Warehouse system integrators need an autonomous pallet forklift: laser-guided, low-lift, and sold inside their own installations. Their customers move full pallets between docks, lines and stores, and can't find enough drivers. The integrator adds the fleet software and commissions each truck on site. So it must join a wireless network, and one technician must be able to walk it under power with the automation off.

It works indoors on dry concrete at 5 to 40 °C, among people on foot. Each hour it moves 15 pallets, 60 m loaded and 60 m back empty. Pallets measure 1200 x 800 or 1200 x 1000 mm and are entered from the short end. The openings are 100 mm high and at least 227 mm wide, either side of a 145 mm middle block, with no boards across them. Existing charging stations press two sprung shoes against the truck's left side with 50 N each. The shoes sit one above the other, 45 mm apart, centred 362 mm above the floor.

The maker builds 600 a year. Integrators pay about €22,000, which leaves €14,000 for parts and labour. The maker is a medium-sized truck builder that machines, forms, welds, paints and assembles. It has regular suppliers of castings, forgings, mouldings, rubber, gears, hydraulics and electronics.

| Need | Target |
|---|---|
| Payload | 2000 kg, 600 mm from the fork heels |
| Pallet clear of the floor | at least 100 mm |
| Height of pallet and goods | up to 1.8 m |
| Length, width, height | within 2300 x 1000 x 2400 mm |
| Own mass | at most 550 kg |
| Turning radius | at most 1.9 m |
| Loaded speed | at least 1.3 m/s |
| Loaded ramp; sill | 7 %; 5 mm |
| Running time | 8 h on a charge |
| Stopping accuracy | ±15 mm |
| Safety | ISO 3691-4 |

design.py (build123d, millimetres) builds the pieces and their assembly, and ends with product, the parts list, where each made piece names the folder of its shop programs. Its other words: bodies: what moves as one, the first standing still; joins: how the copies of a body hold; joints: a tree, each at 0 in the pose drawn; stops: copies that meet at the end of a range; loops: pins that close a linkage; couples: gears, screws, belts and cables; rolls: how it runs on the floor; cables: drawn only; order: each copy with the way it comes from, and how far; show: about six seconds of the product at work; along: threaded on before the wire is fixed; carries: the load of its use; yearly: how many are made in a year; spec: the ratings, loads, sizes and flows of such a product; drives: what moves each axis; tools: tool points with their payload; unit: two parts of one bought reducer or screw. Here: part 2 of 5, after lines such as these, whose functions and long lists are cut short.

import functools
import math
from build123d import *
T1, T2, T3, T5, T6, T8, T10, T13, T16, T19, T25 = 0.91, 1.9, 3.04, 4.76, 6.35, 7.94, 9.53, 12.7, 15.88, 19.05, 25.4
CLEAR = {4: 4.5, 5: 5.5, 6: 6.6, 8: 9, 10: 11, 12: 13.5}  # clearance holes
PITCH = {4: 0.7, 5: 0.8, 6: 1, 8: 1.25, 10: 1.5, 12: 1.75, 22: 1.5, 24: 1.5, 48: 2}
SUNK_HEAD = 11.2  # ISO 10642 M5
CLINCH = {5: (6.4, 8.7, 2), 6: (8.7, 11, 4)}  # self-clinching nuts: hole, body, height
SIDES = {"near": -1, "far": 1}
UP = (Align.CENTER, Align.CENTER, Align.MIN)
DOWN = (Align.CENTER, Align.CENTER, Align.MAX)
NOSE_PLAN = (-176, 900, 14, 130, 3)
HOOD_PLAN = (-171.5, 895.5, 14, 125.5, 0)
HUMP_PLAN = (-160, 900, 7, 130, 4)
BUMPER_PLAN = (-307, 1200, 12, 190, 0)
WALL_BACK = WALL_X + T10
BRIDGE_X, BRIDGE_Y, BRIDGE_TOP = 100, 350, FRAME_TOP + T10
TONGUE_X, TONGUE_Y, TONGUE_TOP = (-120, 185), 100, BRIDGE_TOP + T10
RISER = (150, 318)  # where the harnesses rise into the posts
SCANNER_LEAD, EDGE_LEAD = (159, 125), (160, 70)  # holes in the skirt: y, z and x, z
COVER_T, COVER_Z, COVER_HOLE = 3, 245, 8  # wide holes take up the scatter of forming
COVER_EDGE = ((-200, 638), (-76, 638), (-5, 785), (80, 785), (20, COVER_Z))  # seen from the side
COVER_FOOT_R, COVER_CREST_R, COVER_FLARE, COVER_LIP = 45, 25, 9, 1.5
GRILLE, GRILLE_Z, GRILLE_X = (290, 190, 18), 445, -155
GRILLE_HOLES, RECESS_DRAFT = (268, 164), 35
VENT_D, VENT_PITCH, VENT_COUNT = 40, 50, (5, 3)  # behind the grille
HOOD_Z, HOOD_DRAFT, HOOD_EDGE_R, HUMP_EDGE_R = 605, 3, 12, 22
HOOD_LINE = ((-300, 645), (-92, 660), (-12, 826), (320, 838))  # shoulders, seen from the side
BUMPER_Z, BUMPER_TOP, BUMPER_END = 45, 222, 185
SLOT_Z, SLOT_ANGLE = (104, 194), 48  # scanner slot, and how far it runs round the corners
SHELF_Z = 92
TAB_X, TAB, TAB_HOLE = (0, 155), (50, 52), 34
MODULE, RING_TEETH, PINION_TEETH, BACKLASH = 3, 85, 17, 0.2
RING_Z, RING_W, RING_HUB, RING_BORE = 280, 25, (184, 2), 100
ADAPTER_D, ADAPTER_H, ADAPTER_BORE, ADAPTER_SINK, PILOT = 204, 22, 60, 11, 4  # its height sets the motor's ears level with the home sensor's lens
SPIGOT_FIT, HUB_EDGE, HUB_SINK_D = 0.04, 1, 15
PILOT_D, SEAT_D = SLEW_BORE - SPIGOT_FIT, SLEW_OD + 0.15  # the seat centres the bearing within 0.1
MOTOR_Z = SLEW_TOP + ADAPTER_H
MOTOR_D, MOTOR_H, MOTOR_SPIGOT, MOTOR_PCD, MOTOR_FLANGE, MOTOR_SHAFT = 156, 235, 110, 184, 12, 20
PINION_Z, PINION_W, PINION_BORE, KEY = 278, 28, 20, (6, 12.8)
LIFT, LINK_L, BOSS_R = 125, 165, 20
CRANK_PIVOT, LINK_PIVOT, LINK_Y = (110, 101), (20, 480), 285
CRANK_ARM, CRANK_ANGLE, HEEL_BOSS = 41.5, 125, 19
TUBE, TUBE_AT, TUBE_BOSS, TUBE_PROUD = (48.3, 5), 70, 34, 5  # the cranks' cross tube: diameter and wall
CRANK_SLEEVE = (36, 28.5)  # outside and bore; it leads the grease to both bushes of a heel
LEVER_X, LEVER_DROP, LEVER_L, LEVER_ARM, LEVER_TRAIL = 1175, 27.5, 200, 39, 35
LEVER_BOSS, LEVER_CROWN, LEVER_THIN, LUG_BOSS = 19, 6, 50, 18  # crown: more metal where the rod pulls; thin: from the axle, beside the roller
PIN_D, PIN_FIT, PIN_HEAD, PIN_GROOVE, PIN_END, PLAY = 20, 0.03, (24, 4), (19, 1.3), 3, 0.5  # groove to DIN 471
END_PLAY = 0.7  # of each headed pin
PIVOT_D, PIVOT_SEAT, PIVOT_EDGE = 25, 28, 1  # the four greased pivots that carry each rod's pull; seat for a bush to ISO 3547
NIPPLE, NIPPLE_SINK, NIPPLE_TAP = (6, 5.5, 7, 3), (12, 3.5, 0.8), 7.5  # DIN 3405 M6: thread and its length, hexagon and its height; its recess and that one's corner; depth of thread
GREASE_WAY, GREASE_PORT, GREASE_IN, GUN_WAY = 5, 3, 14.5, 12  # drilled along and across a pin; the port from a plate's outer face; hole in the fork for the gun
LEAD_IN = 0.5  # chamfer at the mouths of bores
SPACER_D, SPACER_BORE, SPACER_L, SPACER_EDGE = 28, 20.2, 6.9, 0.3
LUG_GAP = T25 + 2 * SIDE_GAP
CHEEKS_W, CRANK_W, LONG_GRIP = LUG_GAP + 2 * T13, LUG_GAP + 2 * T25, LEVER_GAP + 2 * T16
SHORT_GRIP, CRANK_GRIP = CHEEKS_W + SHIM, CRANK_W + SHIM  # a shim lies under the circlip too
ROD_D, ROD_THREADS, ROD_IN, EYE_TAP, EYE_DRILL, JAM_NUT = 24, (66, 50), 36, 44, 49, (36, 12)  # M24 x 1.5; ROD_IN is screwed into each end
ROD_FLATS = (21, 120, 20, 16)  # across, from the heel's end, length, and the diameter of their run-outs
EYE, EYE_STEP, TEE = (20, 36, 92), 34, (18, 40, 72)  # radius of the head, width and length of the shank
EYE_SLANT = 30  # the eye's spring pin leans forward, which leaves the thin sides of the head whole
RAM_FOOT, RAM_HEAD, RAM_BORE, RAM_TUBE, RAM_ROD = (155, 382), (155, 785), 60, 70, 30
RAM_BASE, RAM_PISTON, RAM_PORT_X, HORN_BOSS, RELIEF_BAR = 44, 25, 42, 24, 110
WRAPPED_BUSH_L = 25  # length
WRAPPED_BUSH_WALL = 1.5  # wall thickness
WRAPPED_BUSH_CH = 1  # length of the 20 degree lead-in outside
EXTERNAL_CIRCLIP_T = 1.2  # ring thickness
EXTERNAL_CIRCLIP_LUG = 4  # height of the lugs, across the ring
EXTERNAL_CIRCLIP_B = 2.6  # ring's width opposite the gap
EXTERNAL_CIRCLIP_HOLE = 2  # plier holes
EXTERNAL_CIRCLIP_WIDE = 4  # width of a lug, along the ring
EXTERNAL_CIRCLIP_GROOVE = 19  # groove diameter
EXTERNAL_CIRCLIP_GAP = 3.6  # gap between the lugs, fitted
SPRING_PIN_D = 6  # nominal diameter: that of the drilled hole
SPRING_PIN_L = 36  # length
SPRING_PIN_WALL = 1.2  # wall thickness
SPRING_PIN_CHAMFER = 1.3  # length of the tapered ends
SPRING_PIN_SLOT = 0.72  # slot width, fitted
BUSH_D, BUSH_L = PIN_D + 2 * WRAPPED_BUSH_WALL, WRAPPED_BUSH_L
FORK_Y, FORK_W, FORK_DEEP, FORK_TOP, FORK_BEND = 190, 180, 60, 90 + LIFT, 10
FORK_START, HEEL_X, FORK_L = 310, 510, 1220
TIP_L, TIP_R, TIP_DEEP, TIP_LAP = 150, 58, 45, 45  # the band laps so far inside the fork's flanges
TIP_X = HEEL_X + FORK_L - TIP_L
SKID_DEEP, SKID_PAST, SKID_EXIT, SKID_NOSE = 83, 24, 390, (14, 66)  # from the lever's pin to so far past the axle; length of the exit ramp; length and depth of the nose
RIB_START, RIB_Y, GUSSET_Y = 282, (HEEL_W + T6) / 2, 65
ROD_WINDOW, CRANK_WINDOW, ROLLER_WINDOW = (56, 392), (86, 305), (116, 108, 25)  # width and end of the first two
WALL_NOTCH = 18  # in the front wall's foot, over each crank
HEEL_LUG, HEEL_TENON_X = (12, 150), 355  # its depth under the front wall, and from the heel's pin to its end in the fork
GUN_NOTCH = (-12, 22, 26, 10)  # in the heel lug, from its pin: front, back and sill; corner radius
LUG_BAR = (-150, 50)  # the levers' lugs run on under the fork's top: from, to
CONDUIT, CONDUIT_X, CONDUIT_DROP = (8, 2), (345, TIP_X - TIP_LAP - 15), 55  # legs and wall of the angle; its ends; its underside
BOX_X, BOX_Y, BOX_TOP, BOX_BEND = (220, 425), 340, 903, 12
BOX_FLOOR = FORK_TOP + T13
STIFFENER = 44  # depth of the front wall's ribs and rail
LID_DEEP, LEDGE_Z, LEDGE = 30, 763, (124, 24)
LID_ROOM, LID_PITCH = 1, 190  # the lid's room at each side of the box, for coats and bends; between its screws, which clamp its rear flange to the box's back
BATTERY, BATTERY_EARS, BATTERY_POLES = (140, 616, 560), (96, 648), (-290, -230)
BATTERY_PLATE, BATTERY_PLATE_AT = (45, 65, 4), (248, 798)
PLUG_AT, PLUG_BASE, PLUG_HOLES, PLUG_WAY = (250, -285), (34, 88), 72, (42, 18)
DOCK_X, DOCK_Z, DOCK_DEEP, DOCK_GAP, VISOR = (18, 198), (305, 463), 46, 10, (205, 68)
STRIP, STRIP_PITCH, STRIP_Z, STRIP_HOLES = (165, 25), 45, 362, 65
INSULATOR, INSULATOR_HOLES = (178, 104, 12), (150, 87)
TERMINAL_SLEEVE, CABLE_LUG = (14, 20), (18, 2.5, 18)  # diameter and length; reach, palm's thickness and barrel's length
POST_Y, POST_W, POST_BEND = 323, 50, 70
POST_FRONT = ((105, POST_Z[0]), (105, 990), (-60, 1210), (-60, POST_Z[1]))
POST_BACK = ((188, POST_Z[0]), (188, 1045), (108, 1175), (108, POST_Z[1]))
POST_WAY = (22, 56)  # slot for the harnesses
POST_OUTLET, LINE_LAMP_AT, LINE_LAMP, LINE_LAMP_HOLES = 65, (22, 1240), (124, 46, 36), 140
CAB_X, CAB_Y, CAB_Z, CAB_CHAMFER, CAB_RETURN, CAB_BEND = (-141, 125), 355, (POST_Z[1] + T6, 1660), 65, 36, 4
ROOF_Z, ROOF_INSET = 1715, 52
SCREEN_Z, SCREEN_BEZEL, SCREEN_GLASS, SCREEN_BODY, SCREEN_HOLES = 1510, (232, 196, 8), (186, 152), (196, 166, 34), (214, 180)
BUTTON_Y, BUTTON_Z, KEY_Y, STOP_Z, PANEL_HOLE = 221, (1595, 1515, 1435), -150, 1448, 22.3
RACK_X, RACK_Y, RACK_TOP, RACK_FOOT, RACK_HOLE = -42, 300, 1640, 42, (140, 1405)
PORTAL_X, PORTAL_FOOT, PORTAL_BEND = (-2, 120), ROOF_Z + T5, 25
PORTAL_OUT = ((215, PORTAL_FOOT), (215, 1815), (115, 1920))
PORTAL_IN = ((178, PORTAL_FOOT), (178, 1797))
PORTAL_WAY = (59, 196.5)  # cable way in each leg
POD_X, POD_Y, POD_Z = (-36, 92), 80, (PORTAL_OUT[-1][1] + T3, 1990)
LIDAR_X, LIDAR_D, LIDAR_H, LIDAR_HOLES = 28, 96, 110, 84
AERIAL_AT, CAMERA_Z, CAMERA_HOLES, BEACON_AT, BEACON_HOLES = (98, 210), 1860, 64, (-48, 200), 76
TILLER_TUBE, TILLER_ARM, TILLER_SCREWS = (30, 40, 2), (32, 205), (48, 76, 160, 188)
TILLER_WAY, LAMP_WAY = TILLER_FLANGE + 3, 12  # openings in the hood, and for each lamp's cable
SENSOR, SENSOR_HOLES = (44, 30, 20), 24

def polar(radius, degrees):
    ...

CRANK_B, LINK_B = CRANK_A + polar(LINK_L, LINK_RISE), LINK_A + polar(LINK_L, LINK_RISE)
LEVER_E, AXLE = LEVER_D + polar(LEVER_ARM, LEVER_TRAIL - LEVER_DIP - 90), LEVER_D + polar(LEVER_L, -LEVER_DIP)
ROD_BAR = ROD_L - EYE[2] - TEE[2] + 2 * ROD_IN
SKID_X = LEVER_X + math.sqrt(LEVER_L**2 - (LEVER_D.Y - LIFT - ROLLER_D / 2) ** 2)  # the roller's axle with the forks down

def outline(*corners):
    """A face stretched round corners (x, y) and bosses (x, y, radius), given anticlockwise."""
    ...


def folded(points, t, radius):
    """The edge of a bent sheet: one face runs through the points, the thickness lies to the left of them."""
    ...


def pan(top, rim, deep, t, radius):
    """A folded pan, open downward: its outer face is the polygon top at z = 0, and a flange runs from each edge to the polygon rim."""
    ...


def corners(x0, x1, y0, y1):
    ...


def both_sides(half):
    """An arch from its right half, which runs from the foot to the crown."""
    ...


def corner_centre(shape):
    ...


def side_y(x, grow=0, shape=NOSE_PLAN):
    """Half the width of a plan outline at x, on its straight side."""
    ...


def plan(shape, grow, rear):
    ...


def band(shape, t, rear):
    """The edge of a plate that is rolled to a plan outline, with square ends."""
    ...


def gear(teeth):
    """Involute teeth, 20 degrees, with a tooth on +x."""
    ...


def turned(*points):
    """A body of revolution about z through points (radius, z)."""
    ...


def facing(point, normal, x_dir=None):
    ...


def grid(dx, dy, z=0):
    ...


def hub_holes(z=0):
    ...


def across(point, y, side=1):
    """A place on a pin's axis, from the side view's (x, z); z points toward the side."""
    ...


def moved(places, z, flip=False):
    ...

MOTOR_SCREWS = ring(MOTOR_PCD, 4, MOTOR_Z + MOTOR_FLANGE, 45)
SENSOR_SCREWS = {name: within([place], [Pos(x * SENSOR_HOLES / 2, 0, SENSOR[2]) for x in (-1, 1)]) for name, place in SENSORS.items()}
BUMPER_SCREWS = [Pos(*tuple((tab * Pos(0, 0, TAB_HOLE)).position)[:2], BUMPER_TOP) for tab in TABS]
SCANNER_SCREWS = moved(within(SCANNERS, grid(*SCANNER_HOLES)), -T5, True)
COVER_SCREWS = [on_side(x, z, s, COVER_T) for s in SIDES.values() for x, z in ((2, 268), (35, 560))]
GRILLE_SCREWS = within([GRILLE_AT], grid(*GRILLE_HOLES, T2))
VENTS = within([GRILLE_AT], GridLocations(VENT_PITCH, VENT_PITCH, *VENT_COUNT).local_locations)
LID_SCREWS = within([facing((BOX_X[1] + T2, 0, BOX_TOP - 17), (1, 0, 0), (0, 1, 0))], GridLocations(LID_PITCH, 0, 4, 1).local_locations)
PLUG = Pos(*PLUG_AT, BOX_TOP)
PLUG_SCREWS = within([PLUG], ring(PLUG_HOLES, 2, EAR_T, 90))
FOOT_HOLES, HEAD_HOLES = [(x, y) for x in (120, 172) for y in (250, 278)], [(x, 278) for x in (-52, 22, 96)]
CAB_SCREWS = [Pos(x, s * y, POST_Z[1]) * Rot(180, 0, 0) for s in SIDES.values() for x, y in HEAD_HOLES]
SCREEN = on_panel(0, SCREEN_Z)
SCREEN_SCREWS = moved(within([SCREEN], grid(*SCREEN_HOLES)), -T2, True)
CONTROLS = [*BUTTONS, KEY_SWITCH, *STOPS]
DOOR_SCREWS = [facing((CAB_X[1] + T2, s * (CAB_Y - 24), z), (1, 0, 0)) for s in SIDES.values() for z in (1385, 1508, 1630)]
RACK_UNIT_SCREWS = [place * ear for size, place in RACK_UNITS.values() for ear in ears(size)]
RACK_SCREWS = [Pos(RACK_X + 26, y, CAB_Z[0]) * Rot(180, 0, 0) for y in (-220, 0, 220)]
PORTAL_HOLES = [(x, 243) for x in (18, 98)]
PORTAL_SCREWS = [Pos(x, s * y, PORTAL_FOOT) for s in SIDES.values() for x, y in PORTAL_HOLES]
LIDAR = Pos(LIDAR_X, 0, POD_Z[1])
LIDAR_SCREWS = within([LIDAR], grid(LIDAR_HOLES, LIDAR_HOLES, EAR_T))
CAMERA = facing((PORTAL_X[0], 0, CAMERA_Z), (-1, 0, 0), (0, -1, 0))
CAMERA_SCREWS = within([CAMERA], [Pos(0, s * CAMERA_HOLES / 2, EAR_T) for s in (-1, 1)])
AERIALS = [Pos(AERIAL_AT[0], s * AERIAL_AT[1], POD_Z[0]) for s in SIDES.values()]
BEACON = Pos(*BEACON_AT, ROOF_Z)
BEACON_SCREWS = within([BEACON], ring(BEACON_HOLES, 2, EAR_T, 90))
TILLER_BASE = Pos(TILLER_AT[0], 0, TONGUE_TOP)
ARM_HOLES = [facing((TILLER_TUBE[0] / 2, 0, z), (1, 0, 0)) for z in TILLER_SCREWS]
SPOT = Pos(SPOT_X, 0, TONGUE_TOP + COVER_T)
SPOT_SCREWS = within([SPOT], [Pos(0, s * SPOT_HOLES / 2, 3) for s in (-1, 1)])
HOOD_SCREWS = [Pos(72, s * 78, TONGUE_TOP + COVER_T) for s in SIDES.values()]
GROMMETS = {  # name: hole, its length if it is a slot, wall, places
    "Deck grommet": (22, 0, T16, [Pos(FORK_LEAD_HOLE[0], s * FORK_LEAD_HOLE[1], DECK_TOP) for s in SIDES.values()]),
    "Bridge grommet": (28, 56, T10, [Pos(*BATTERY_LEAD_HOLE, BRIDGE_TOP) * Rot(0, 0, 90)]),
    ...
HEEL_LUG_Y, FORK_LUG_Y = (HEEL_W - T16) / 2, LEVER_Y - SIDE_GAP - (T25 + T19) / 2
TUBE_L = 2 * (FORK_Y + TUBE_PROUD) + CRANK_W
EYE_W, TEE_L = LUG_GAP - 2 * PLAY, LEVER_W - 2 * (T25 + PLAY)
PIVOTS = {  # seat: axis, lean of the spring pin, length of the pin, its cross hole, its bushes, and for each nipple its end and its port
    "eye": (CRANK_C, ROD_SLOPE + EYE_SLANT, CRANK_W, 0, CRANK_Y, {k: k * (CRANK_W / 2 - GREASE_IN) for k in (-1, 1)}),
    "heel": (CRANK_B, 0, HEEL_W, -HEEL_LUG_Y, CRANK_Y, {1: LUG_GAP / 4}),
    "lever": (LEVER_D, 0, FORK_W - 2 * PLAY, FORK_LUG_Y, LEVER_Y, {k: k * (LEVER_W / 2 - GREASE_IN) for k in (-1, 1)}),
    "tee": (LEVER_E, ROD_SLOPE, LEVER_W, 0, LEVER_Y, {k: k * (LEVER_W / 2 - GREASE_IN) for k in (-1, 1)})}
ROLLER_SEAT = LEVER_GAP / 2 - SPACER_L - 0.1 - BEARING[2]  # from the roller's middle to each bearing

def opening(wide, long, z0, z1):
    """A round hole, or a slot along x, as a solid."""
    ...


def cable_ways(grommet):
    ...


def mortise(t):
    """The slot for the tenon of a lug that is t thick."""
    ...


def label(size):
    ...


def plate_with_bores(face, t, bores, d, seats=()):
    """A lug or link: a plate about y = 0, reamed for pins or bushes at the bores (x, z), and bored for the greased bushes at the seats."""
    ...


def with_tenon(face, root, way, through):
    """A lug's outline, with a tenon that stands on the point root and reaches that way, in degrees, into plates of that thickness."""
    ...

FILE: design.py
# ---------------------------------------------------------------- bumper and charging contacts


def scanner_sector():
    """The part of the bumper's plan through which the scanners look."""
    centre = corner_centre(BUMPER_PLAN)
    reach = centre + polar(400, 180 - SLOT_ANGLE)
    return outline((centre.X, -centre.Y), (centre.X, centre.Y), (reach.X, reach.Y), (reach.X, -reach.Y))


def make_bumper_band():
    with BuildPart() as wrap:
        extrude(Pos(0, 0, BUMPER_Z) * band(BUMPER_PLAN, T3, BUMPER_END), amount=BUMPER_TOP - T5 - BUMPER_Z, dir=(0, 0, 1))
        extrude(Pos(0, 0, SLOT_Z[0]) * scanner_sector(), amount=BUMPER_TOP, dir=(0, 0, 1), mode=Mode.SUBTRACT)
        with Locations(across(Vector(EDGE_LEAD), -side_y(0, 0, BUMPER_PLAN), -1)):
            Hole(6, 10)
    return wrap.part


def make_bumper_brow():
    """Closes the band above the scanners' slot."""
    with BuildPart() as brow:
        extrude(Pos(0, 0, SLOT_Z[1]) * band(BUMPER_PLAN, T3, BUMPER_END), amount=BUMPER_TOP - T5 - SLOT_Z[1], dir=(0, 0, 1))
        extrude(scanner_sector(), amount=BUMPER_TOP, dir=(0, 0, 1), mode=Mode.INTERSECT)
    return brow.part


def make_bumper_top():
    with BuildPart() as top:
        with BuildSketch(Plane.XY.offset(BUMPER_TOP - T5)):
            add(plan(BUMPER_PLAN, 2, BUMPER_END))
            add(plan(NOSE_PLAN, 1.5, WALL_BACK), mode=Mode.SUBTRACT)
        extrude(amount=T5)
        with Locations(*BUMPER_SCREWS):
            Hole(CLEAR[10] / 2)
    return top.part


def make_bumper_shelf():
    """The lower tier, on which the scanners stand."""
    with BuildPart() as shelf:
        with BuildSketch(Plane.XY.offset(SHELF_Z)):
            add(plan(BUMPER_PLAN, -T3, TAB_X[0] - TAB[0]))
            add(plan(NOSE_PLAN, 1.5, WALL_BACK), mode=Mode.SUBTRACT)
        extrude(amount=T5)
        with Locations(*SCANNER_SCREWS):
            Hole(CLEAR[5] / 2)
    return shelf.part


def make_bumper_end():
    """Stands out from the frame and closes the bumper behind."""
    wide = side_y(BUMPER_END, -T3 - 1, BUMPER_PLAN) - side_y(BUMPER_END)
    with BuildPart() as end:
        with BuildSketch(Plane.YZ):
            Polygon(*corners(0, wide, 0, BUMPER_TOP - T5 - BUMPER_Z), align=None)
        extrude(amount=T3 / 2, both=True)
    return end.part


def make_dock_box():
    """Stands off the near side and carries the charging strips; its face is at z = 0."""
    half = (DOCK_X[1] - DOCK_X[0]) / 2
    face = corners(-half, half, DOCK_Z[0] - STRIP_Z, DOCK_Z[1] - STRIP_Z)
    with BuildPart() as box:
        add(pan(face, face, DOCK_DEEP, T3, T3))
        with Locations((-half, 0, -DOCK_DEEP)):
            Box(70, 400, 2 * DOCK_GAP, mode=Mode.SUBTRACT)  # the nose cover slides under it
        with Locations(*grid(*INSULATOR_HOLES)):
            Hole(CLINCH[5][0] / 2, 5)
        with BuildSketch():
            RectangleRounded(36, STRIP_PITCH + 2 * (CABLE_LUG[0] + 7), 12)
            with GridLocations(2 * STRIP_HOLES, STRIP_PITCH, 2, 2):
                Circle(7)
        extrude(amount=-T3, mode=Mode.SUBTRACT)
    return box.part


def make_dock_visor():
    half = (DOCK_X[1] - DOCK_X[0]) / 2
    with BuildPart() as visor:
        with BuildSketch(Plane.XZ.offset(STRIP_Z - DOCK_Z[1])) as sketch:
            Polygon(*corners(half - VISOR[0], half, DOCK_GAP - DOCK_DEEP, VISOR[1] - DOCK_DEEP), align=None)
            fillet(sketch.vertices().group_by(Axis.Y)[-1], 10)
        extrude(amount=-T5)
    return visor.part


def make_insulator():
    with BuildPart() as plate:
        with BuildSketch():
            RectangleRounded(*INSULATOR[:2], 5)
        extrude(amount=INSULATOR[2])
        with GridLocations(*INSULATOR_HOLES, 2, 2):
            Hole(CLEAR[5] / 2)
        with GridLocations(2 * STRIP_HOLES, STRIP_PITCH, 2, 2):
            Hole(5 / 2)
        with GridLocations(0, STRIP_PITCH, 1, 2):
            Hole(TERMINAL_SLEEVE[0] / 2 + 0.5)
    return plate.part


def make_terminal_sleeve():
    """Carries the charging current through the insulator."""
    with BuildPart() as post:
        Cylinder(TERMINAL_SLEEVE[0] / 2, TERMINAL_SLEEVE[1], align=UP)
        Hole(CLEAR[5] / 2)
    return post.part


def make_charging_strip():
    with BuildPart() as strip:
        with BuildSketch():
            RectangleRounded(*STRIP, 3)
        extrude(amount=T5)
        with Locations((0, 0, T5)), GridLocations(STRIP_HOLES, 0, 3, 1):
            CounterSinkHole(CLEAR[5] / 2, SUNK_HEAD / 2, counter_sink_angle=90)
    return strip.part


# ---------------------------------------------------------------- covers


def cover_back():
    """The plane of the nose cover's rear edges; its z points forward."""
    (x1, z1), (x0, z0) = COVER_EDGE[3:]
    return Plane(((x0 + x1) / 2, 0, (z0 + z1) / 2), x_dir=(0, 1, 0), z_dir=(z0 - z1, 0, x1 - x0))


def nose_form(grow):
    """The nose as a solid on its flange: with grow 0 its inside, which is the forming tool."""
    z0, z1 = COVER_Z - 15 + grow, COVER_EDGE[2][1] + 15 - grow
    with BuildPart() as form:
        with BuildSketch(Plane.XY.offset(z0)):
            Polygon(*corners(0, BRIDGE_X + 20 - grow, grow - 400, 400 - grow), align=None)
        extrude(amount=z1 - z0)
        split(bisect_by=cover_back().offset(grow), keep=Keep.BOTTOM)
        extrude(Pos(0, 0, z0) * plan(NOSE_PLAN, grow, BRIDGE_X), amount=z1 - z0, dir=(0, 0, 1))
        roots = [e for e in form.edges() if e.length > z1 - z0 + 1 and abs(e.center().Y) < 380]
        fillet(roots, COVER_FLARE - grow)  # what is left of it stiffens the rear edges
        slope = grow * math.tan(math.radians(45 - RECESS_DRAFT / 2))
        with BuildSketch(Plane.YZ.offset(GRILLE_X - grow)):
            with Locations((0, GRILLE_Z)):
                RectangleRounded(GRILLE[0] + 12 - 2 * slope, GRILLE[1] + 12 - 2 * slope, GRILLE[2] + 6 - slope)
        extrude(amount=-30, taper=-RECESS_DRAFT, mode=Mode.SUBTRACT)
        bow = form.faces().filter_by(GeomType.CYLINDER).sort_by(SortBy.AREA)[-1]
        floor = form.faces().filter_by(Plane.YZ).sort_by(Axis.X)[0]
        rim = bow.inner_wires()[0].edges()
        fillet(floor.edges(), 7 - grow)
        fillet([form.edges().sort_by_distance(edge @ 0.5)[0] for edge in rim], 3 + grow)
    return form.part


def cover_side():
    """What the trimming leaves of the nose cover, seen from the side."""
    with BuildSketch() as sketch:
        Polygon((COVER_EDGE[0][0], COVER_Z), (BRIDGE_X, COVER_Z), (BRIDGE_X, COVER_EDGE[2][1]), *COVER_EDGE[2::-1], align=None)
        for corner, radius in ((COVER_EDGE[1], COVER_FOOT_R), (COVER_EDGE[2], COVER_CREST_R)):
            fillet(sketch.vertices().sort_by_distance((*corner, 0))[0], radius)
    return sketch.sketch


def make_nose_cover():
    with BuildPart() as cover:
        add(nose_form(COVER_T))
        add(nose_form(0), mode=Mode.SUBTRACT)
        with BuildSketch(Plane.XZ):
            add(cover_side())
        extrude(amount=side_y(COVER_EDGE[3][0], COVER_T) + COVER_LIP, both=True, mode=Mode.INTERSECT)
        for places, d in ((VENTS, VENT_D), (GRILLE_SCREWS, CLEAR[4]), (COVER_SCREWS, COVER_HOLE)):
            with Locations(*places):
                Hole(d / 2, 10)
    return cover.part


def make_grille():
    with BuildPart() as grille:
        with BuildSketch():
            RectangleRounded(*GRILLE)
            with GridLocations(80, 12, 3, 12):
                SlotOverall(72, 5, mode=Mode.SUBTRACT)
            with GridLocations(*GRILLE_HOLES, 2, 2):
                Circle(CLEAR[4] / 2, mode=Mode.SUBTRACT)
        extrude(amount=T2)
    return grille.part


def hood_form(grow, z0, rear):
    """The hood as a solid: two shoulders that follow the nose cover's edge, and the tiller's hump between them."""
    low, far = HOOD_Z - 45, HOOD_LINE[-1][0] - 20
    with BuildPart() as shoulders:
        extrude(Pos(0, 0, low) * plan(HOOD_PLAN, grow + 45 * math.tan(math.radians(HOOD_DRAFT)), far), amount=300, taper=HOOD_DRAFT)
        with BuildSketch(Plane.XZ) as above:
            Polygon(*HOOD_LINE, (HOOD_LINE[-1][0], 900), (HOOD_LINE[0][0], 900), align=None)
            fillet(above.vertices().filter_by_position(Axis.X, HOOD_LINE[1][0] - 1, HOOD_LINE[2][0] + 1), 50)
            if grow:
                offset(amount=-grow, kind=Kind.INTERSECTION)
        extrude(amount=400, both=True, mode=Mode.SUBTRACT)
        rim = [e for e in shoulders.edges() if min(v.Z for v in e.vertices()) > HOOD_Z and (e @ 0.5).X < far - 50 and (abs((e @ 0.5).Y) > 20 or (e @ 0.5).X < HUMP_PLAN[0])]
        fillet(rim, HOOD_EDGE_R + grow)
    with BuildPart() as hump:
        extrude(Pos(0, 0, HOOD_Z) * plan(HUMP_PLAN, grow, far - 20), amount=TONGUE_TOP + grow - HOOD_Z, taper=HOOD_DRAFT)
        fillet(hump.edges().group_by(Axis.Z)[-1].sort_by(Axis.X)[:-1], HUMP_EDGE_R + grow)
    with BuildPart() as form:
        add([shoulders.part, hump.part])
        split(bisect_by=Plane.XY.offset(z0), keep=Keep.TOP)
        split(bisect_by=Plane.YZ.offset(rear), keep=Keep.BOTTOM)
    return form.part


def make_hood():
    with BuildPart() as hood:
        add(hood_form(COVER_T, HOOD_Z, BRIDGE_X - 1))
        add(hood_form(0, HOOD_Z - 10, BRIDGE_X + 10), mode=Mode.SUBTRACT)
        with Locations(TILLER_BASE * Pos(TILLER_WAY / 2, 0)):
            add(opening(TILLER_WAY, 2 * TILLER_WAY, -5, 10), mode=Mode.SUBTRACT)  # open behind, so the hood comes off past the tiller
        for places, d in ((SPOT_SCREWS + HOOD_SCREWS, COVER_HOLE), ([SPOT], LAMP_WAY)):
            with Locations(*places):
                Hole(d / 2, 10)
    return hood.part


# ---------------------------------------------------------------- drive unit


def make_ring_gear():
    top = RING_W + RING_HUB[1]
    with BuildPart() as wheel:
        extrude(gear(RING_TEETH), amount=RING_W, dir=(0, 0, 1))
        Cylinder(RING_HUB[0] / 2, top, align=UP)
        Cylinder(PILOT_D / 2, top + PILOT, align=UP)  # pilot in the slewing bearing
        Hole(RING_BORE / 2)
        round_edges = wheel.edges().filter_by(GeomType.CIRCLE)
        chamfer([*round_edges.group_by(Axis.Z)[-1], round_edges.group_by(Axis.Z)[0].sort_by(SortBy.RADIUS)[0]], HUB_EDGE)
        with Locations(*hub_holes()):
            Hole(CLEAR[8] / 2)
    return wheel.part


def make_pinion():
    with BuildPart() as pinion:
        extrude(gear(PINION_TEETH), amount=PINION_W, dir=(0, 0, 1))
        Hole(PINION_BORE / 2)
        chamfer(pinion.edges().filter_by(GeomType.CIRCLE).group_by(SortBy.RADIUS)[0], LEAD_IN)
        Box(KEY[1], KEY[0], PINION_W, align=(Align.MIN, Align.CENTER, Align.MIN), mode=Mode.SUBTRACT)  # keyway to DIN 6885
    return pinion.part


def make_motor_adapter():
    with BuildPart() as adapter:
        Cylinder(ADAPTER_D / 2, ADAPTER_H, align=UP)
        Cylinder(PILOT_D / 2, PILOT, align=DOWN)  # pilot in the slewing bearing
        with Locations((0, 0, ADAPTER_H)):
            CounterBoreHole(ADAPTER_BORE / 2, MOTOR_SPIGOT / 2, PILOT + 1)
        levels = adapter.edges().filter_by(GeomType.CIRCLE).group_by(Axis.Z)
        chamfer([*levels[-1], *levels[0]], HUB_EDGE)
        with Locations(*hub_holes(ADAPTER_H)):
            CounterBoreHole(CLEAR[8] / 2, HUB_SINK_D / 2, ADAPTER_SINK)
        with Locations(*moved(MOTOR_SCREWS, -MOTOR_Z)):
            Hole(8 / 2)
    return adapter.part


# ---------------------------------------------------------------- lift frame and forks


def make_front_wall():
    half, low = BOX_Y - T3, FORK_TOP
    with BuildPart() as wall:
        with BuildSketch(Plane.YZ.offset(BOX_X[0])):
            Polygon(*corners(-half, half, low, BOX_TOP), align=None)
            with Locations(*((s * FORK_Y, low) for s in SIDES.values())):
                RectangleRounded(CRANK_WINDOW[0], 2 * WALL_NOTCH, 6, mode=Mode.SUBTRACT)
            with Locations(*((s * LINK_Y, LINK_B.Y) for s in SIDES.values())):
                Rectangle(*mortise(T25), rotation=90, mode=Mode.SUBTRACT)
        extrude(amount=T8)
    return wall.part


def make_wall_rib():
    """One stands behind each of the cylinder's horns and takes its moment to floor and rail."""
    with BuildPart() as rib:
        with BuildSketch(Plane.XZ):
            Polygon(*corners(BOX_X[0] + T8, BOX_X[0] + T8 + STIFFENER, BOX_FLOOR, BOX_TOP - T13), align=None)
        extrude(amount=T13 / 2, both=True)
    return rib.part


def make_wall_rail():
    """Cross beam along the front wall's top."""
    with BuildPart() as rail:
        with BuildSketch(Plane.XY.offset(BOX_TOP)):
            Polygon(*corners(BOX_X[0] + T8, BOX_X[0] + T8 + STIFFENER, T3 - BOX_Y, BOX_Y - T3), align=None)
            with Locations(PLUG_AT):
                SlotOverall(*PLUG_WAY, rotation=90, mode=Mode.SUBTRACT)
        extrude(amount=-T13)
        with Locations(*PLUG_SCREWS):
            Hole(5 / 2)
    return rail.part


def make_battery_box():
    """Both sides and the back of the battery box."""
    with BuildPart() as box:
        with BuildSketch(Plane.XY.offset(FORK_TOP)):
            add(folded(corners(*BOX_X, -BOX_Y, BOX_Y), T3, BOX_BEND))
        extrude(amount=BOX_TOP - T2 - FORK_TOP)
        with Locations(*LID_SCREWS):
            Hole(CLINCH[5][0] / 2, 10)
    return box.part


def make_box_floor():
    with BuildPart() as floor:
        with BuildSketch(Plane.XY.offset(FORK_TOP)) as sketch:
            Polygon(*corners(BOX_X[0] + T8, BOX_X[1] - T3, T3 - BOX_Y, BOX_Y - T3), align=None)
            fillet(sketch.vertices().group_by(Axis.X)[-1], BOX_BEND)
            with Locations(*((BOX_X[0], s * FORK_Y) for s in SIDES.values())):
                for (wide, end), corner in ((ROD_WINDOW, 20), (CRANK_WINDOW, 6)):  # room for eyes and jam nuts, and for the cranks
                    RectangleRounded(2 * (end - BOX_X[0]), wide, corner, mode=Mode.SUBTRACT)
            with Locations((HEEL_TENON_X, 0)), GridLocations(0, 2 * FORK_Y, 1, 2), GridLocations(0, 2 * HEEL_LUG_Y, 1, 2):
                Rectangle(*mortise(T16), mode=Mode.SUBTRACT)
        extrude(amount=T13)
        with Locations(*SENSOR_SCREWS["pallet"]):
            Hole(4 / 2)
    return floor.part


def make_battery_ledge():
    with BuildPart() as ledge:
        with BuildSketch():
            Rectangle(*LEDGE, align=(Align.CENTER, Align.MAX))
            with Locations(*((s * BATTERY_EARS[0] / 2, BATTERY_EARS[1] / 2 - BOX_Y + T3) for s in (-1, 1))):
                Circle(8 / 2, mode=Mode.SUBTRACT)
        extrude(amount=T13)
    return ledge.part


def make_battery_lid():
    """Lifts off over the plug, and leaves the battery's terminals in the open."""
    top = corners(BOX_X[0] - 2 * T2, BOX_X[1] + T2, -BOX_Y - LID_ROOM - T2, BOX_Y + LID_ROOM + T2)
    with BuildPart() as lid:
        with Locations((0, 0, BOX_TOP + T2)):
            add(pan(top, top, LID_DEEP, T2, T2))
        with Locations(*LID_SCREWS):
            Hole(CLEAR[5] / 2, 5)
        with BuildSketch(Plane(PLUG)):
            RectangleRounded(PLUG_BASE[0] + 4, PLUG_BASE[1] + 4, 6)
        extrude(amount=T2, mode=Mode.SUBTRACT)
    return lid.part


def make_battery_plate():
    return label(BATTERY_PLATE)


def make_ram_horn():
    """A pair on the front wall takes the cylinder's head, and runs down the wall as a rib."""
    wall = BOX_X[0] - RAM_HEAD[0]
    with BuildSketch() as face:
        add(outline((0, 0, HORN_BOSS), (wall - 25, -46), (wall - 25, -150), (wall - 12, -260), (wall, -260), (wall, HORN_BOSS)))
        fillet(face.vertices().sort_by_distance((wall - 25, -46, 0))[0], 15)
    return plate_with_bores(face.sketch, T13, [(0, 0)], PIN_D)


def make_link_horn():
    """On the front wall."""
    wall = BOX_X[0] - LINK_B.X
    return plate_with_bores(with_tenon(outline((0, 0, BOSS_R + 2), (wall, -40), (wall, 40)), (wall, 0), 0, T8), T25, [(0, 0)], BUSH_D)


def pinned_lug(face, t):
    """A lug that holds a pivot's pin, with an upright hole for the spring pin."""
    with BuildPart() as lug:
        add(plate_with_bores(face, t, [(0, 0)], PIVOT_D))
        Hole(SPRING_PIN_D / 2)
    return lug.part


def make_heel_lug():
    """A pair carries each bell crank, and hangs the fork on the front wall: it runs from the wall's foot into the fork, where it is welded to top and rib.
    Its tenon places the fork on the box's floor. A notch above the pin leaves the way free for the grease gun."""
    top, wall, root = FORK_TOP - CRANK_B.Y, BOX_X[0] - CRANK_B.X, FORK_START - CRANK_B.X
    (toe, aft), (front, back, sill, corner) = HEEL_LUG, GUN_NOTCH
    with BuildSketch() as face:
        add(outline((0, 0, HEEL_BOSS), (aft, top - FORK_DEEP), (aft, top - T6), (root, top - T6), (root, top), (wall, top), (wall, top - toe)))
        with Locations(((front + back) / 2, top)):
            RectangleRounded(back - front, 2 * (top - sill), corner, mode=Mode.SUBTRACT)
    return pinned_lug(with_tenon(face.sketch, (HEEL_TENON_X - CRANK_B.X, top - T6), 90, T6 + T13), T16)


def make_heel_gusset():
    """Stiffens the fork's root, and is the stop for the pallet."""
    long = HEEL_X - BOX_X[1]
    with BuildPart() as gusset:
        with BuildSketch(Plane.XZ) as sketch:
            Polygon((0, 0), (long, 0), (long, 60), (12, 170), (0, 170), align=None)
            fillet(sketch.vertices().sort_by_distance((long, 60, 0))[0], 25)
        extrude(amount=T10 / 2, both=True)
    return gusset.part

def make_fork():
    """A folded channel; its top face is at z = 0, and x is the truck's. Beside the roller its flanges are skids: their ramps, of 6 degrees going in
    and 3.4 coming out, carry the fork over sills and a pallet's bottom boards, and lever and rod stay above them. The lever's pin bears in both flanges."""
    half, low = FORK_W / 2, -SKID_DEEP - 1
    fore, aft = LEVER_X, SKID_X + SKID_PAST
    with BuildPart() as fork:
        with BuildSketch(Plane.YZ.offset(FORK_START)):
            add(folded(both_sides([(half, -SKID_DEEP), (half, 0)]), T6, FORK_BEND))
        extrude(amount=TIP_X - FORK_START)
        with BuildSketch(Plane.XZ):
            Polygon((FORK_START, low), (TIP_X, low), (TIP_X, -TIP_DEEP), (TIP_X - SKID_NOSE[0], -SKID_NOSE[1]), (aft, -SKID_DEEP), (fore, -SKID_DEEP),
                    (fore - SKID_EXIT, -FORK_DEEP), (FORK_START, -FORK_DEEP), align=None)
            with Locations((LEVER_X, -LEVER_DROP)):
                Circle(PIVOT_D / 2)
            with Locations((LEVER_E.X, LEVER_E.Y - FORK_TOP)):
                Circle(GUN_WAY / 2)  # the tee's pin is greased here, with the forks raised
        extrude(amount=half, both=True, mode=Mode.SUBTRACT)
        with BuildSketch():
            with Locations((LEVER_X + LEVER_L, 0)):
                RectangleRounded(*ROLLER_WINDOW)
            with Locations((FORK_START, 0)):
                RectangleRounded(2 * (BOX_X[1] - FORK_START - 5), ROD_WINDOW[0], 20)  # room for the rod's eye and nut
            with Locations((HEEL_TENON_X, 0)), GridLocations(0, 2 * HEEL_LUG_Y, 1, 2):
                Rectangle(*mortise(T16))
            with Locations((LEVER_X, 0)), GridLocations(0, 2 * FORK_LUG_Y, 1, 2):
                Circle(SPRING_PIN_D / 2)  # the outer one takes the spring pin, so both forks are alike
        extrude(amount=-T6, mode=Mode.SUBTRACT)
    return fork.part


def make_fork_rib():
    """Two stand inside each fork."""
    end = LEVER_X - 70
    with BuildPart() as rib:
        with BuildSketch(Plane.XZ):
            Polygon((RIB_START, 0), (RIB_START, T6 - FORK_DEEP), (end - 60, T6 - FORK_DEEP), (end, -20), (end, 0), align=None)
        extrude(amount=T6 / 2, both=True)
    return rib.part


def make_fork_lug():
    """A pair inside each fork carries the roller lever. The pin bears toward the heel, on the long bar, which spreads the rod's pull into the fork's top.
    The tee passes 3 mm under it."""
    top, (fore, aft) = LEVER_DROP - T6, LUG_BAR
    return pinned_lug(outline((0, 0, LUG_BOSS), (aft, top - 10), (aft, top), (fore, top), (fore, top - 10), (fore / 4, 4 - LUG_BOSS)), T19)


def make_fork_conduit():
    """An angle that makes an open gutter with the fork's flange. The tip sensor's lead is laid in with its plug on, and tied there, clear of floor and lever."""
    leg, wall = CONDUIT
    with BuildPart() as conduit:
        with BuildSketch(Plane.YZ):
            Polygon((0, 0), (leg, 0), (leg, wall), (wall, wall), (wall, leg), (0, leg), align=None)
        extrude(amount=CONDUIT_X[1] - CONDUIT_X[0])
    return conduit.part


TIP_CENTRE = Vector(TIP_L - TIP_R, 0)
TIP_TAPER = math.atan2(FORK_W / 2, TIP_CENTRE.X) - math.asin(TIP_R / math.hypot(FORK_W / 2, TIP_CENTRE.X))  # of the point's sides, in radians


def make_tip_plate():
    with BuildPart() as plate:
        with BuildSketch():
            add(outline((0, -FORK_W / 2), (TIP_CENTRE.X, 0, TIP_R), (0, FORK_W / 2)))
        extrude(amount=-T6)
        with Locations(*((TIP_L - 40 + s * SENSOR_HOLES / 2, 0) for s in (-1, 1))):
            Hole(4 / 2)
    return plate.part


def make_tip_band():
    """Rolled round the point, with a notch for the sensor to look through. Its legs lap inside the fork's flanges and are welded to them, so the section
    runs on at full depth: half a fork's load on the point bends its root with 75 MPa."""
    half, shoulder = FORK_W / 2 - T6, T6 / math.tan(TIP_TAPER)
    apex = TIP_CENTRE.X + TIP_R / math.sin(TIP_TAPER)
    with BuildPart() as strip:
        with BuildSketch():
            add(folded([(-TIP_LAP, -half), (shoulder, -half), (apex, 0), (shoulder, half), (-TIP_LAP, half)], T6, TIP_R - T6))
        extrude(amount=T6 - TIP_DEEP)
        with Locations((PLAY, 0, 0)):
            Box(2 * TIP_LAP, FORK_W, FORK_BEND + PLAY, align=(Align.MAX, Align.CENTER, Align.MAX), mode=Mode.SUBTRACT)  # under the fork's bends
        with BuildSketch():
            Polygon(TIP_CENTRE, TIP_CENTRE + polar(2 * TIP_R, -9), TIP_CENTRE + polar(2 * TIP_R, 9), align=None)
        extrude(amount=-SENSOR[2], mode=Mode.SUBTRACT)
    return strip.part


# ---------------------------------------------------------------- lift linkage


CRANK_SEATS = [Vector(LINK_L, 0), Vector(LINK_L, 0) + polar(CRANK_ARM, 180 - CRANK_ANGLE)]
LEVER_SEATS = [Vector(), polar(LEVER_ARM, LEVER_TRAIL - 90)]


def make_crank_plate():
    arm = CRANK_SEATS[1]
    with BuildPart() as plate:
        add(plate_with_bores(outline((0, 0, BOSS_R + 2), (TUBE_AT, 0, TUBE_BOSS), (LINK_L, 0, HEEL_BOSS), (arm.X, arm.Y, EYE[0])), T25, [(0, 0)], PIN_D, CRANK_SEATS))
        with Locations(across(Vector(TUBE_AT, 0), 0)):
            Hole(TUBE[0] / 2 + 0.2)
    return plate.part


def make_crank_tube():
    """Welded through all four crank plates, so both forks rise together under a load that lies off centre."""
    with BuildPart() as cross:
        Cylinder(TUBE[0] / 2, TUBE_L)
        Hole(TUBE[0] / 2 - TUBE[1])
    return cross.part


def make_link_plate():
    return plate_with_bores(outline((0, 0, BOSS_R), (LINK_L, 0, BOSS_R)), T13, [(0, 0), (LINK_L, 0)], PIN_D)


def lever_outline():
    tail = LEVER_SEATS[1]
    return outline((0, 0, LEVER_BOSS), (tail.X - LEVER_CROWN, tail.Y, LEVER_BOSS), (tail.X, tail.Y, LEVER_BOSS), (LEVER_L, 0, BOSS_R))


def make_lever_plate():
    """As thick as its bushes are long, and thinned on both faces for the roller and the axle's head, so that all four are alike."""
    with BuildPart() as plate:
        add(plate_with_bores(lever_outline(), T25, [], PIN_D, LEVER_SEATS))
        with Locations((LEVER_L, 0, 0)), GridLocations(0, T25 + T16, 1, 2):
            Box(2 * LEVER_THIN, T25, 2 * LEVER_THIN, mode=Mode.SUBTRACT)
        with Locations(across(Vector(LEVER_L, 0), 0)):
            Hole(PIN_D / 2)
        chamfer(plate.edges().filter_by(GeomType.CIRCLE).filter_by(lambda e: e.is_closed and e.radius < PIVOT_D / 2), LEAD_IN)
    return plate.part


def rod_end(radius, wide, long, head, step=0, slant=0):
    """A head of that width round the pin, and a tapped shank along x. A head that is narrower than the shank ends at the step. The spring pin leans by slant."""
    with BuildPart() as end:
        with BuildSketch(Plane.XZ):
            Circle(radius)
            if step:
                Polygon(*corners(0, step, -radius, radius), align=None)
        extrude(amount=head / 2, both=True)
        with BuildSketch(Plane.XZ):
            Polygon(*corners(step, long, -radius, radius), align=None)
        extrude(amount=wide / 2, both=True)
        with Locations(across(Vector(), 0)):
            Hole(PIVOT_D / 2)
        chamfer(end.edges().filter_by(GeomType.CIRCLE).filter_by(lambda e: e.is_closed and e.radius < radius - 1), LEAD_IN)
        with Locations(Rot(0, -slant, 0)):
            Hole(SPRING_PIN_D / 2)
        with Locations(facing((long, 0, 0), (1, 0, 0))):
            Hole(ROD_D / 2, EYE_TAP)
            Hole((ROD_D - PITCH[ROD_D]) / 2, EYE_DRILL)
    return end.part


def make_rod_eye():
    """At the crank; right-hand thread."""
    return rod_end(*EYE, EYE_W, EYE_STEP, EYE_SLANT)


def make_rod_tee():
    """At the roller lever; left-hand thread."""
    return rod_end(*TEE, TEE_L)


def make_pull_rod():
    """Along z from the heel's end. Its threads are right-hand and left-hand, so a spanner on the flats levels the fork with all pins in place:
    a sixth of a turn lifts the lowered tip 3 mm, and the jam nut keeps the setting. The threads bear 125 MPa at the rated load."""
    flats, place, long, run_out = ROD_FLATS
    with BuildPart() as rod:
        Cylinder(ROD_D / 2, ROD_BAR, align=UP)
        chamfer(rod.edges().filter_by(GeomType.CIRCLE), 1)
        with BuildSketch(Plane.YZ):
            with Locations((0, place)), GridLocations(flats + run_out, 0, 2, 1):
                SlotCenterToCenter(long, run_out, rotation=90)
        extrude(amount=ROD_D, both=True, mode=Mode.SUBTRACT)
    return rod.part


def headed_pin(grip):
    r, groove, wide = (PIN_D - PIN_FIT) / 2, PIN_GROOVE[0] / 2, PIN_GROOVE[1]
    head, high, end = PIN_HEAD[0] / 2, PIN_HEAD[1], -grip - wide - PIN_END
    return turned((0, end), (r - 1, end), (r, end + 1), (r, -grip - wide), (groove, -grip - wide), (groove, -grip), (r, -grip),
                  (r, -wide), (groove, -wide), (groove, 0), (head, 0), (head, high - 0.5), (head - 0.5, high), (0, high))


def make_short_pin():
    return headed_pin(SHORT_GRIP + END_PLAY)


def make_crank_pin():
    return headed_pin(CRANK_GRIP + END_PLAY)


def make_long_pin():
    return headed_pin(LONG_GRIP + END_PLAY)


def pivot_pin(seat):
    """Plain, about its middle. From each sunk nipple a way leads to a port; ports and cross hole lie in or near the plane that bending leaves unstrained."""
    _, _, long, cross, _, ports = PIVOTS[seat]
    with BuildPart() as pin:
        Cylinder((PIVOT_D - PIN_FIT) / 2, long)
        chamfer(pin.edges().filter_by(GeomType.CIRCLE), PIVOT_EDGE)
        with Locations(facing((0, 0, cross), (0, 1, 0))):
            Hole(SPRING_PIN_D / 2)
        for end, port in ports.items():
            with Locations(facing((0, 0, end * long / 2), (0, 0, end))):
                CounterBoreHole(NIPPLE[0] / 2, NIPPLE_SINK[0] / 2, NIPPLE_SINK[1], NIPPLE_SINK[1] + NIPPLE_TAP)
                Hole(GREASE_WAY / 2, long / 2 - abs(port) + GREASE_PORT)
            with Locations(facing((0, 0, port), (0, 1, 0))):
                Cylinder(GREASE_PORT / 2, PIVOT_D, align=UP, mode=Mode.SUBTRACT)
        rims = pin.edges().filter_by(GeomType.CIRCLE).filter_by(lambda e: abs(e.radius - NIPPLE_SINK[0] / 2) < 0.01)
        fillet(rims.filter_by(lambda e: abs(e.arc_center.Z) < long / 2 - 1), NIPPLE_SINK[2])
    return pin.part


def make_eye_pin():
    return pivot_pin("eye")


def make_heel_pin():
    return pivot_pin("heel")


def make_lever_pin():
    return pivot_pin("lever")


def make_tee_pin():
    return pivot_pin("tee")


def sleeve(long, outside=SPACER_D, bore=SPACER_BORE):
    with BuildPart() as tube:
        Cylinder(outside / 2, long, align=UP)
        Hole(bore / 2)
        chamfer(tube.edges().filter_by(GeomType.CIRCLE), SPACER_EDGE)
    return tube.part


def make_spacer():
    return sleeve(SPACER_L)


def make_crank_sleeve():
    """Welded on the side away from the rod's eye."""
    return sleeve(LUG_GAP, *CRANK_SLEEVE)


def make_roller_sleeve():
    return sleeve(2 * ROLLER_SEAT)


# ---------------------------------------------------------------- posts, control box, portal and tiller


def post_side():
    with BuildSketch() as sketch:
        Polygon(*POST_BACK, *reversed(POST_FRONT), align=None)
        for corner, extra in ((POST_BACK[1], T3), (POST_BACK[2], 0), (POST_FRONT[1], 0), (POST_FRONT[2], T3)):
            fillet(sketch.vertices().sort_by_distance((*corner, 0))[0], POST_BEND + extra)
    return sketch.sketch


def make_post_inner():
    with BuildPart() as plate:
        with BuildSketch(Plane.XZ):
            add(post_side())
        extrude(amount=T3 / 2, both=True)
    return plate.part


def make_post_outer():
    with BuildPart() as plate:
        add(make_post_inner())
        with Locations(across(Vector(LINE_LAMP_AT), 0)):
            Hole(LAMP_WAY / 2)
            with GridLocations(LINE_LAMP_HOLES, 0, 2, 1):
                Hole(CLINCH[5][0] / 2)
    return plate.part


def post_strip(points):
    with BuildPart() as strip:
        with BuildSketch(Plane.XZ):
            add(folded(points, T3, POST_BEND))
        extrude(amount=POST_W / 2 - T3, both=True)
    return strip.part


def make_post_front():
    return post_strip(POST_FRONT[::-1])


def make_post_back():
    return post_strip(POST_BACK)


def post_flange(x0, x1, inboard, holes, d, way, t):
    with BuildPart() as flange:
        with BuildSketch() as sketch:
            Polygon(*corners(x0, x1, inboard, BRIDGE_Y + 2), align=None)
            fillet(sketch.vertices(), 5)
            with Locations((way, POST_Y)):
                SlotOverall(*POST_WAY[::-1], mode=Mode.SUBTRACT)
            with Locations(*holes):
                Circle(CLEAR[d] / 2, mode=Mode.SUBTRACT)
        extrude(amount=t)
    return flange.part


def make_post_foot():
    return post_flange(BRIDGE_X, POST_BACK[0][0] + 5, 233, FOOT_HOLES, 8, RISER[0] - 4, T10)


def make_post_head():
    return post_flange(POST_FRONT[-1][0] - 4, POST_BACK[-1][0] + 4, 264, HEAD_HOLES, 6, POST_OUTLET, T6)


def cab_plan(inset=0, back=0):
    """The control box's corners, anticlockwise from the far rear one."""
    front, side, cut = CAB_X[0] + inset, CAB_Y - inset, CAB_CHAMFER - inset * (2 - math.sqrt(2))
    return [(CAB_X[1] - back, side), (front + cut, side), (front, side - cut), (front, cut - side), (front + cut, -side), (CAB_X[1] - back, -side)]


def make_cabinet_wall():
    """Front, chamfered corners and sides of the control box, with returns for the door."""
    lip = CAB_Y - CAB_RETURN
    with BuildPart() as wall:
        with BuildSketch(Plane.XY.offset(CAB_Z[0])):
            add(folded([(CAB_X[1], lip), *cab_plan(), (CAB_X[1], -lip)], T2, CAB_BEND))
        extrude(amount=CAB_Z[1] - CAB_Z[0])
        with Locations(SCREEN):
            Box(SCREEN_BODY[0] + 1, SCREEN_BODY[1] + 1, 10, mode=Mode.SUBTRACT)
        for places, d in ((SCREEN_SCREWS, CLEAR[4]), (CONTROLS, PANEL_HOLE), (DOOR_SCREWS, CLINCH[5][0])):
            with Locations(*places):
                Hole(d / 2, 6)
    return wall.part


def make_cabinet_floor():
    with BuildPart() as floor:
        with BuildSketch(Plane.XY.offset(CAB_Z[0])) as sketch:
            Polygon(*cab_plan(T2, T2), align=None)
            fillet(sketch.vertices(), CAB_BEND)
        extrude(amount=T5)
        add(cable_ways("Floor grommet"), mode=Mode.SUBTRACT)
        with Locations(*CAB_SCREWS):
            Hole(CLINCH[6][0] / 2)
        with Locations(*RACK_SCREWS):
            Hole(CLEAR[5] / 2)
    return floor.part


def make_cabinet_roof():
    with BuildPart() as roof:
        with Locations((0, 0, ROOF_Z)):
            add(pan(cab_plan(ROOF_INSET), cab_plan(), ROOF_Z - CAB_Z[1] - T2 * math.cos(math.radians(45)), T2, CAB_BEND))
        add(cable_ways("Roof grommet"), mode=Mode.SUBTRACT)
        for places, d in ((PORTAL_SCREWS, CLINCH[6][0]), (BEACON_SCREWS, CLINCH[5][0]), ([BEACON], LAMP_WAY)):
            with Locations(*places):
                Hole(d / 2, 10)
    return roof.part


def make_cabinet_door():
    with BuildPart() as door:
        with BuildSketch(Plane.YZ.offset(CAB_X[1])):
            with Locations((0, sum(CAB_Z) / 2 + 4)):
                RectangleRounded(2 * (CAB_Y - 8), CAB_Z[1] - CAB_Z[0] + 8, 6)
                with GridLocations(130, 200, 4, 2), GridLocations(0, 11, 1, 3):
                    SlotOverall(90, 4, mode=Mode.SUBTRACT)
        extrude(amount=T2)
        with Locations(*DOOR_SCREWS):
            Hole(CLEAR[5] / 2)
    return door.part


def make_electrical_plate():
    """The electrical plate in the control box."""
    floor = CAB_Z[0] + T5
    with BuildPart() as rack:
        with BuildSketch(Plane.XZ):
            add(folded([(RACK_X - T3, RACK_TOP), (RACK_X - T3, floor), (RACK_X + RACK_FOOT, floor)], T3, 4))
        extrude(amount=RACK_Y, both=True)
        with Locations(*RACK_UNIT_SCREWS, *RACK_SCREWS):
            Hole(CLINCH[5][0] / 2, 10)
        add(cable_ways("Plate grommet"), mode=Mode.SUBTRACT)
    return rack.part


def portal_cheek(x):
    with BuildPart() as cheek:
        with BuildSketch(Plane.YZ.offset(x)) as sketch:
            Polygon(*both_sides(PORTAL_OUT), *reversed(both_sides(PORTAL_IN)), align=None)
            for spots, radius in ((PORTAL_OUT[1:], PORTAL_BEND + T3), (PORTAL_IN[1:], PORTAL_BEND)):
                fillet([sketch.vertices().sort_by_distance((*p, 0))[0] for p in both_sides(spots)], radius)
        extrude(amount=T3)
    return cheek.part


def make_portal_back():
    return portal_cheek(PORTAL_X[1] - T3)


def make_portal_front():
    with BuildPart() as cheek:
        add(portal_cheek(PORTAL_X[0]))
        with Locations(*CAMERA_SCREWS):
            Hole(CLINCH[5][0] / 2)
        with Locations(CAMERA):
            Hole(6)
    return cheek.part


def portal_strip(points):
    with BuildPart() as strip:
        with BuildSketch(Plane.YZ.offset(PORTAL_X[0] + T3)):
            add(folded(points, T3, PORTAL_BEND))
        extrude(amount=PORTAL_X[1] - PORTAL_X[0] - 2 * T3)
    return strip.part


def make_portal_arch():
    with BuildPart() as arch:
        add(portal_strip(both_sides(PORTAL_OUT)))
        with Locations((LIDAR_X + 10, 0, PORTAL_OUT[-1][1])):
            Hole(18, 10)
        add(cable_ways("Aerial grommet"), mode=Mode.SUBTRACT)
    return arch.part


def make_portal_soffit():
    return portal_strip(both_sides(PORTAL_IN)[::-1])


def make_portal_foot():
    with BuildPart() as foot:
        with BuildSketch() as sketch:
            Polygon(*corners(PORTAL_X[0] - 4, PORTAL_X[1] - 1, PORTAL_IN[0][0] - 6, PORTAL_HOLES[0][1] + 14), align=None)
            fillet(sketch.vertices(), 4)
            with Locations(PORTAL_WAY):
                Circle(GROMMETS["Roof grommet"][0] / 2, mode=Mode.SUBTRACT)
            with Locations(*PORTAL_HOLES):
                Circle(CLEAR[6] / 2, mode=Mode.SUBTRACT)
        extrude(amount=T5)
    return foot.part


def make_aerial_plate():
    """The floor of the lidar's pod, with a wing for each aerial."""
    with BuildPart() as plate:
        with BuildSketch(Plane.XY.offset(PORTAL_OUT[-1][1])):
            with Locations((sum(POD_X) / 2, 0)):
                RectangleRounded(POD_X[1] - POD_X[0] + 10, 2 * POD_Y + 10, 6)
            with Locations((AERIAL_AT[0], 0)):
                SlotCenterToCenter(2 * AERIAL_AT[1], 48, rotation=90)
            with Locations((LIDAR_X + 10, 0)):
                Circle(18, mode=Mode.SUBTRACT)
        extrude(amount=T3)
        with Locations(*AERIALS):
            Hole(PANEL_HOLE / 2)
    return plate.part


def make_lidar_pod():
    top = corners(*POD_X, -POD_Y, POD_Y)
    with BuildPart() as pod:
        with Locations((0, 0, POD_Z[1])):
            add(pan(top, top, POD_Z[1] - POD_Z[0], T3, T3))
        with Locations(*LIDAR_SCREWS):
            Hole(CLINCH[5][0] / 2, 10)
        with Locations(LIDAR * Pos(10, 0)):
            Hole(12, 10)
    return pod.part


def make_tiller_arm():
    deep, wide, wall = TILLER_TUBE
    with BuildPart() as arm:
        with BuildSketch(Plane.XY.offset(TILLER_ARM[0])):
            RectangleRounded(deep, wide, 2 * wall)
            RectangleRounded(deep - 2 * wall, wide - 2 * wall, wall, mode=Mode.SUBTRACT)
        extrude(amount=TILLER_ARM[1] - TILLER_ARM[0])
        with Locations(*ARM_HOLES):
            Hole(CLEAR[6] / 2, 5)
    return arm.part


# ---------------------------------------------------------------- standard parts


def socket_screw(d, long, head, key):
    """head: its outline (radius, z) from the shank to the top."""
    top = head[-1][1]
    with BuildPart() as screw:
        add(turned((0, -long), (d / 2 - 0.6, -long), (d / 2, 0.6 - long), *head, (0, top)))
        with BuildSketch(Plane.XY.offset(top)):
            RegularPolygon(key / 2, 6, major_radius=False)
        extrude(amount=-0.55 * (top - head[0][1]), mode=Mode.SUBTRACT)
    return screw.part


@functools.cache
def cap_screw(d, long):
    """ISO 4762"""
    head, key = {4: (7, 3), 5: (8.5, 4), 6: (10, 5), 8: (13, 6), 10: (16, 8), 12: (18, 10)}[d]
    return socket_screw(d, long, ((d / 2, 0), (head / 2, 0), (head / 2, 0.9 * d), (head / 2 - 0.1 * d, d)), key)


@functools.cache
def button_screw(d, long):
    """ISO 7380"""
    head, high, key = {4: (7.6, 2.2, 2.5), 5: (9.5, 2.75, 3), 6: (10.5, 3.3, 4), 10: (17.5, 5.5, 6)}[d]
    return socket_screw(d, long, ((d / 2, 0), (head / 2, 0), (head / 2, 0.15 * high), (0.41 * head, 0.6 * high), (0.62 * key + 0.1, high)), key)


@functools.cache
def sunk_screw(long):
    """ISO 10642 M5"""
    return socket_screw(5, long, ((2.5, -3.1), (SUNK_HEAD / 2, 0)), 3)


@functools.cache
def nut(d, flats, high):
    with BuildPart() as part:
        with BuildSketch():
            RegularPolygon(flats / 2, 6, major_radius=False)
            Circle(d / 2, mode=Mode.SUBTRACT)
        extrude(amount=high)
    return part.part


@functools.cache
def clinch_nut(d):
    shank, body, high = CLINCH[d]
    return turned((d / 2, -0.9), (shank / 2, -0.9), (shank / 2, 0), (body / 2, 0), (body / 2, high), (d / 2, high))


@functools.cache
def lock_nut(d):
    """ISO 10511"""
    flats, high, over_all = {4: (7, 3.2, 5), 5: (8, 4.7, 6.2)}[d]
    return nut(d, flats, high) + tube(d, flats - 0.5, high, over_all)


def tube(bore, outside, z0, z1):
    return turned((bore / 2, z0), (outside / 2, z0), (outside / 2, z1), (bore / 2, z1))


def wrapped_bush(bore):
    outside, lead = bore + 2 * WRAPPED_BUSH_WALL, WRAPPED_BUSH_CH * math.tan(math.radians(20))
    with BuildPart() as bush:
        Cylinder(outside / 2, WRAPPED_BUSH_L, align=(Align.CENTER, Align.CENTER, Align.MIN))
        chamfer(bush.edges().filter_by(GeomType.CIRCLE), WRAPPED_BUSH_CH, lead, reference=bush.faces().filter_by(GeomType.CYLINDER)[0])
        Cylinder(bore / 2, 3 * WRAPPED_BUSH_L, mode=Mode.SUBTRACT)
        chamfer(bush.edges().filter_by(GeomType.CIRCLE).filter_by(lambda e: abs(e.radius - bore / 2) < 0.01), 0.2 * WRAPPED_BUSH_WALL)
        with Locations((0, -outside / 2, 0)):
            Box(0.1 + 0.008 * outside, outside, 3 * WRAPPED_BUSH_L, mode=Mode.SUBTRACT)  # the joint
    return bush.part


def make_spring_pin():
    with BuildPart() as pin:
        with Locations((0, 0, -SPRING_PIN_L / 2)):
            Cylinder(SPRING_PIN_D / 2, SPRING_PIN_L)
            chamfer(pin.edges().filter_by(GeomType.CIRCLE), SPRING_PIN_CHAMFER, 0.5 * SPRING_PIN_WALL)
            Cylinder(SPRING_PIN_D / 2 - SPRING_PIN_WALL, SPRING_PIN_L, mode=Mode.SUBTRACT)
        with Locations((0, -SPRING_PIN_D / 2, -SPRING_PIN_L / 2)):
            Box(SPRING_PIN_SLOT, SPRING_PIN_D, SPRING_PIN_L, mode=Mode.SUBTRACT)
    return pin.part


def make_grease_nipple():
    """A funnel in its hexagon takes the gun's pointed nozzle."""
    d, long, flats, high = NIPPLE
    with BuildPart() as nipple:
        with BuildSketch():
            RegularPolygon(flats / 2, 6, major_radius=False)
        extrude(amount=high)
        Cylinder(d / 2, long, align=DOWN)
        with Locations((0, 0, high)):
            CounterSinkHole(1, d / 2, counter_sink_angle=120)
    return nipple.part


def make_external_circlip_ring():
    inner = EXTERNAL_CIRCLIP_GROOVE / 2  # it sits on the groove's floor
    across = EXTERNAL_CIRCLIP_GAP / 2 + EXTERNAL_CIRCLIP_WIDE / 2  # from the middle to a plier hole
    with BuildPart() as ring:
        with BuildSketch() as flat:
            with Locations((0, 0.2 * EXTERNAL_CIRCLIP_B)):
                Circle(inner + 0.8 * EXTERNAL_CIRCLIP_B)  # off centre: the ring thins towards its lugs
            with Locations((-across, -0.6 * inner), (across, -0.6 * inner)):
                Rectangle(EXTERNAL_CIRCLIP_WIDE, inner + EXTERNAL_CIRCLIP_LUG, align=(Align.CENTER, Align.MAX))
            Circle(inner + EXTERNAL_CIRCLIP_LUG, mode=Mode.INTERSECT)
            Circle(inner, mode=Mode.SUBTRACT)
            Rectangle(EXTERNAL_CIRCLIP_GAP, inner + 2 * EXTERNAL_CIRCLIP_LUG, align=(Align.CENTER, Align.MAX), mode=Mode.SUBTRACT)
            fillet(flat.vertices(), 0.15 * EXTERNAL_CIRCLIP_B)
            down = math.sqrt((inner + EXTERNAL_CIRCLIP_LUG - EXTERNAL_CIRCLIP_HOLE) ** 2 - across**2)
            with Locations((-across, -down), (across, -down)):
                Circle(EXTERNAL_CIRCLIP_HOLE / 2, mode=Mode.SUBTRACT)  # for the pliers
        extrude(amount=EXTERNAL_CIRCLIP_T)
    return ring.part


def grommet(name):
    """A flanged sleeve that is pushed into a cable way until its lip springs out behind the wall."""
    wide, long, wall, _ = GROMMETS[name]
    with BuildPart() as part:
        for grow, z0, z1 in ((0, -wall, 0), (5, 0, 2), (1.6, -wall - 2, -wall)):
            add(opening(wide + grow, long and long + grow, z0, z1))
        add(opening(wide - 4, long and long - 4, -wall - 2, 2), mode=Mode.SUBTRACT)
    return part.part
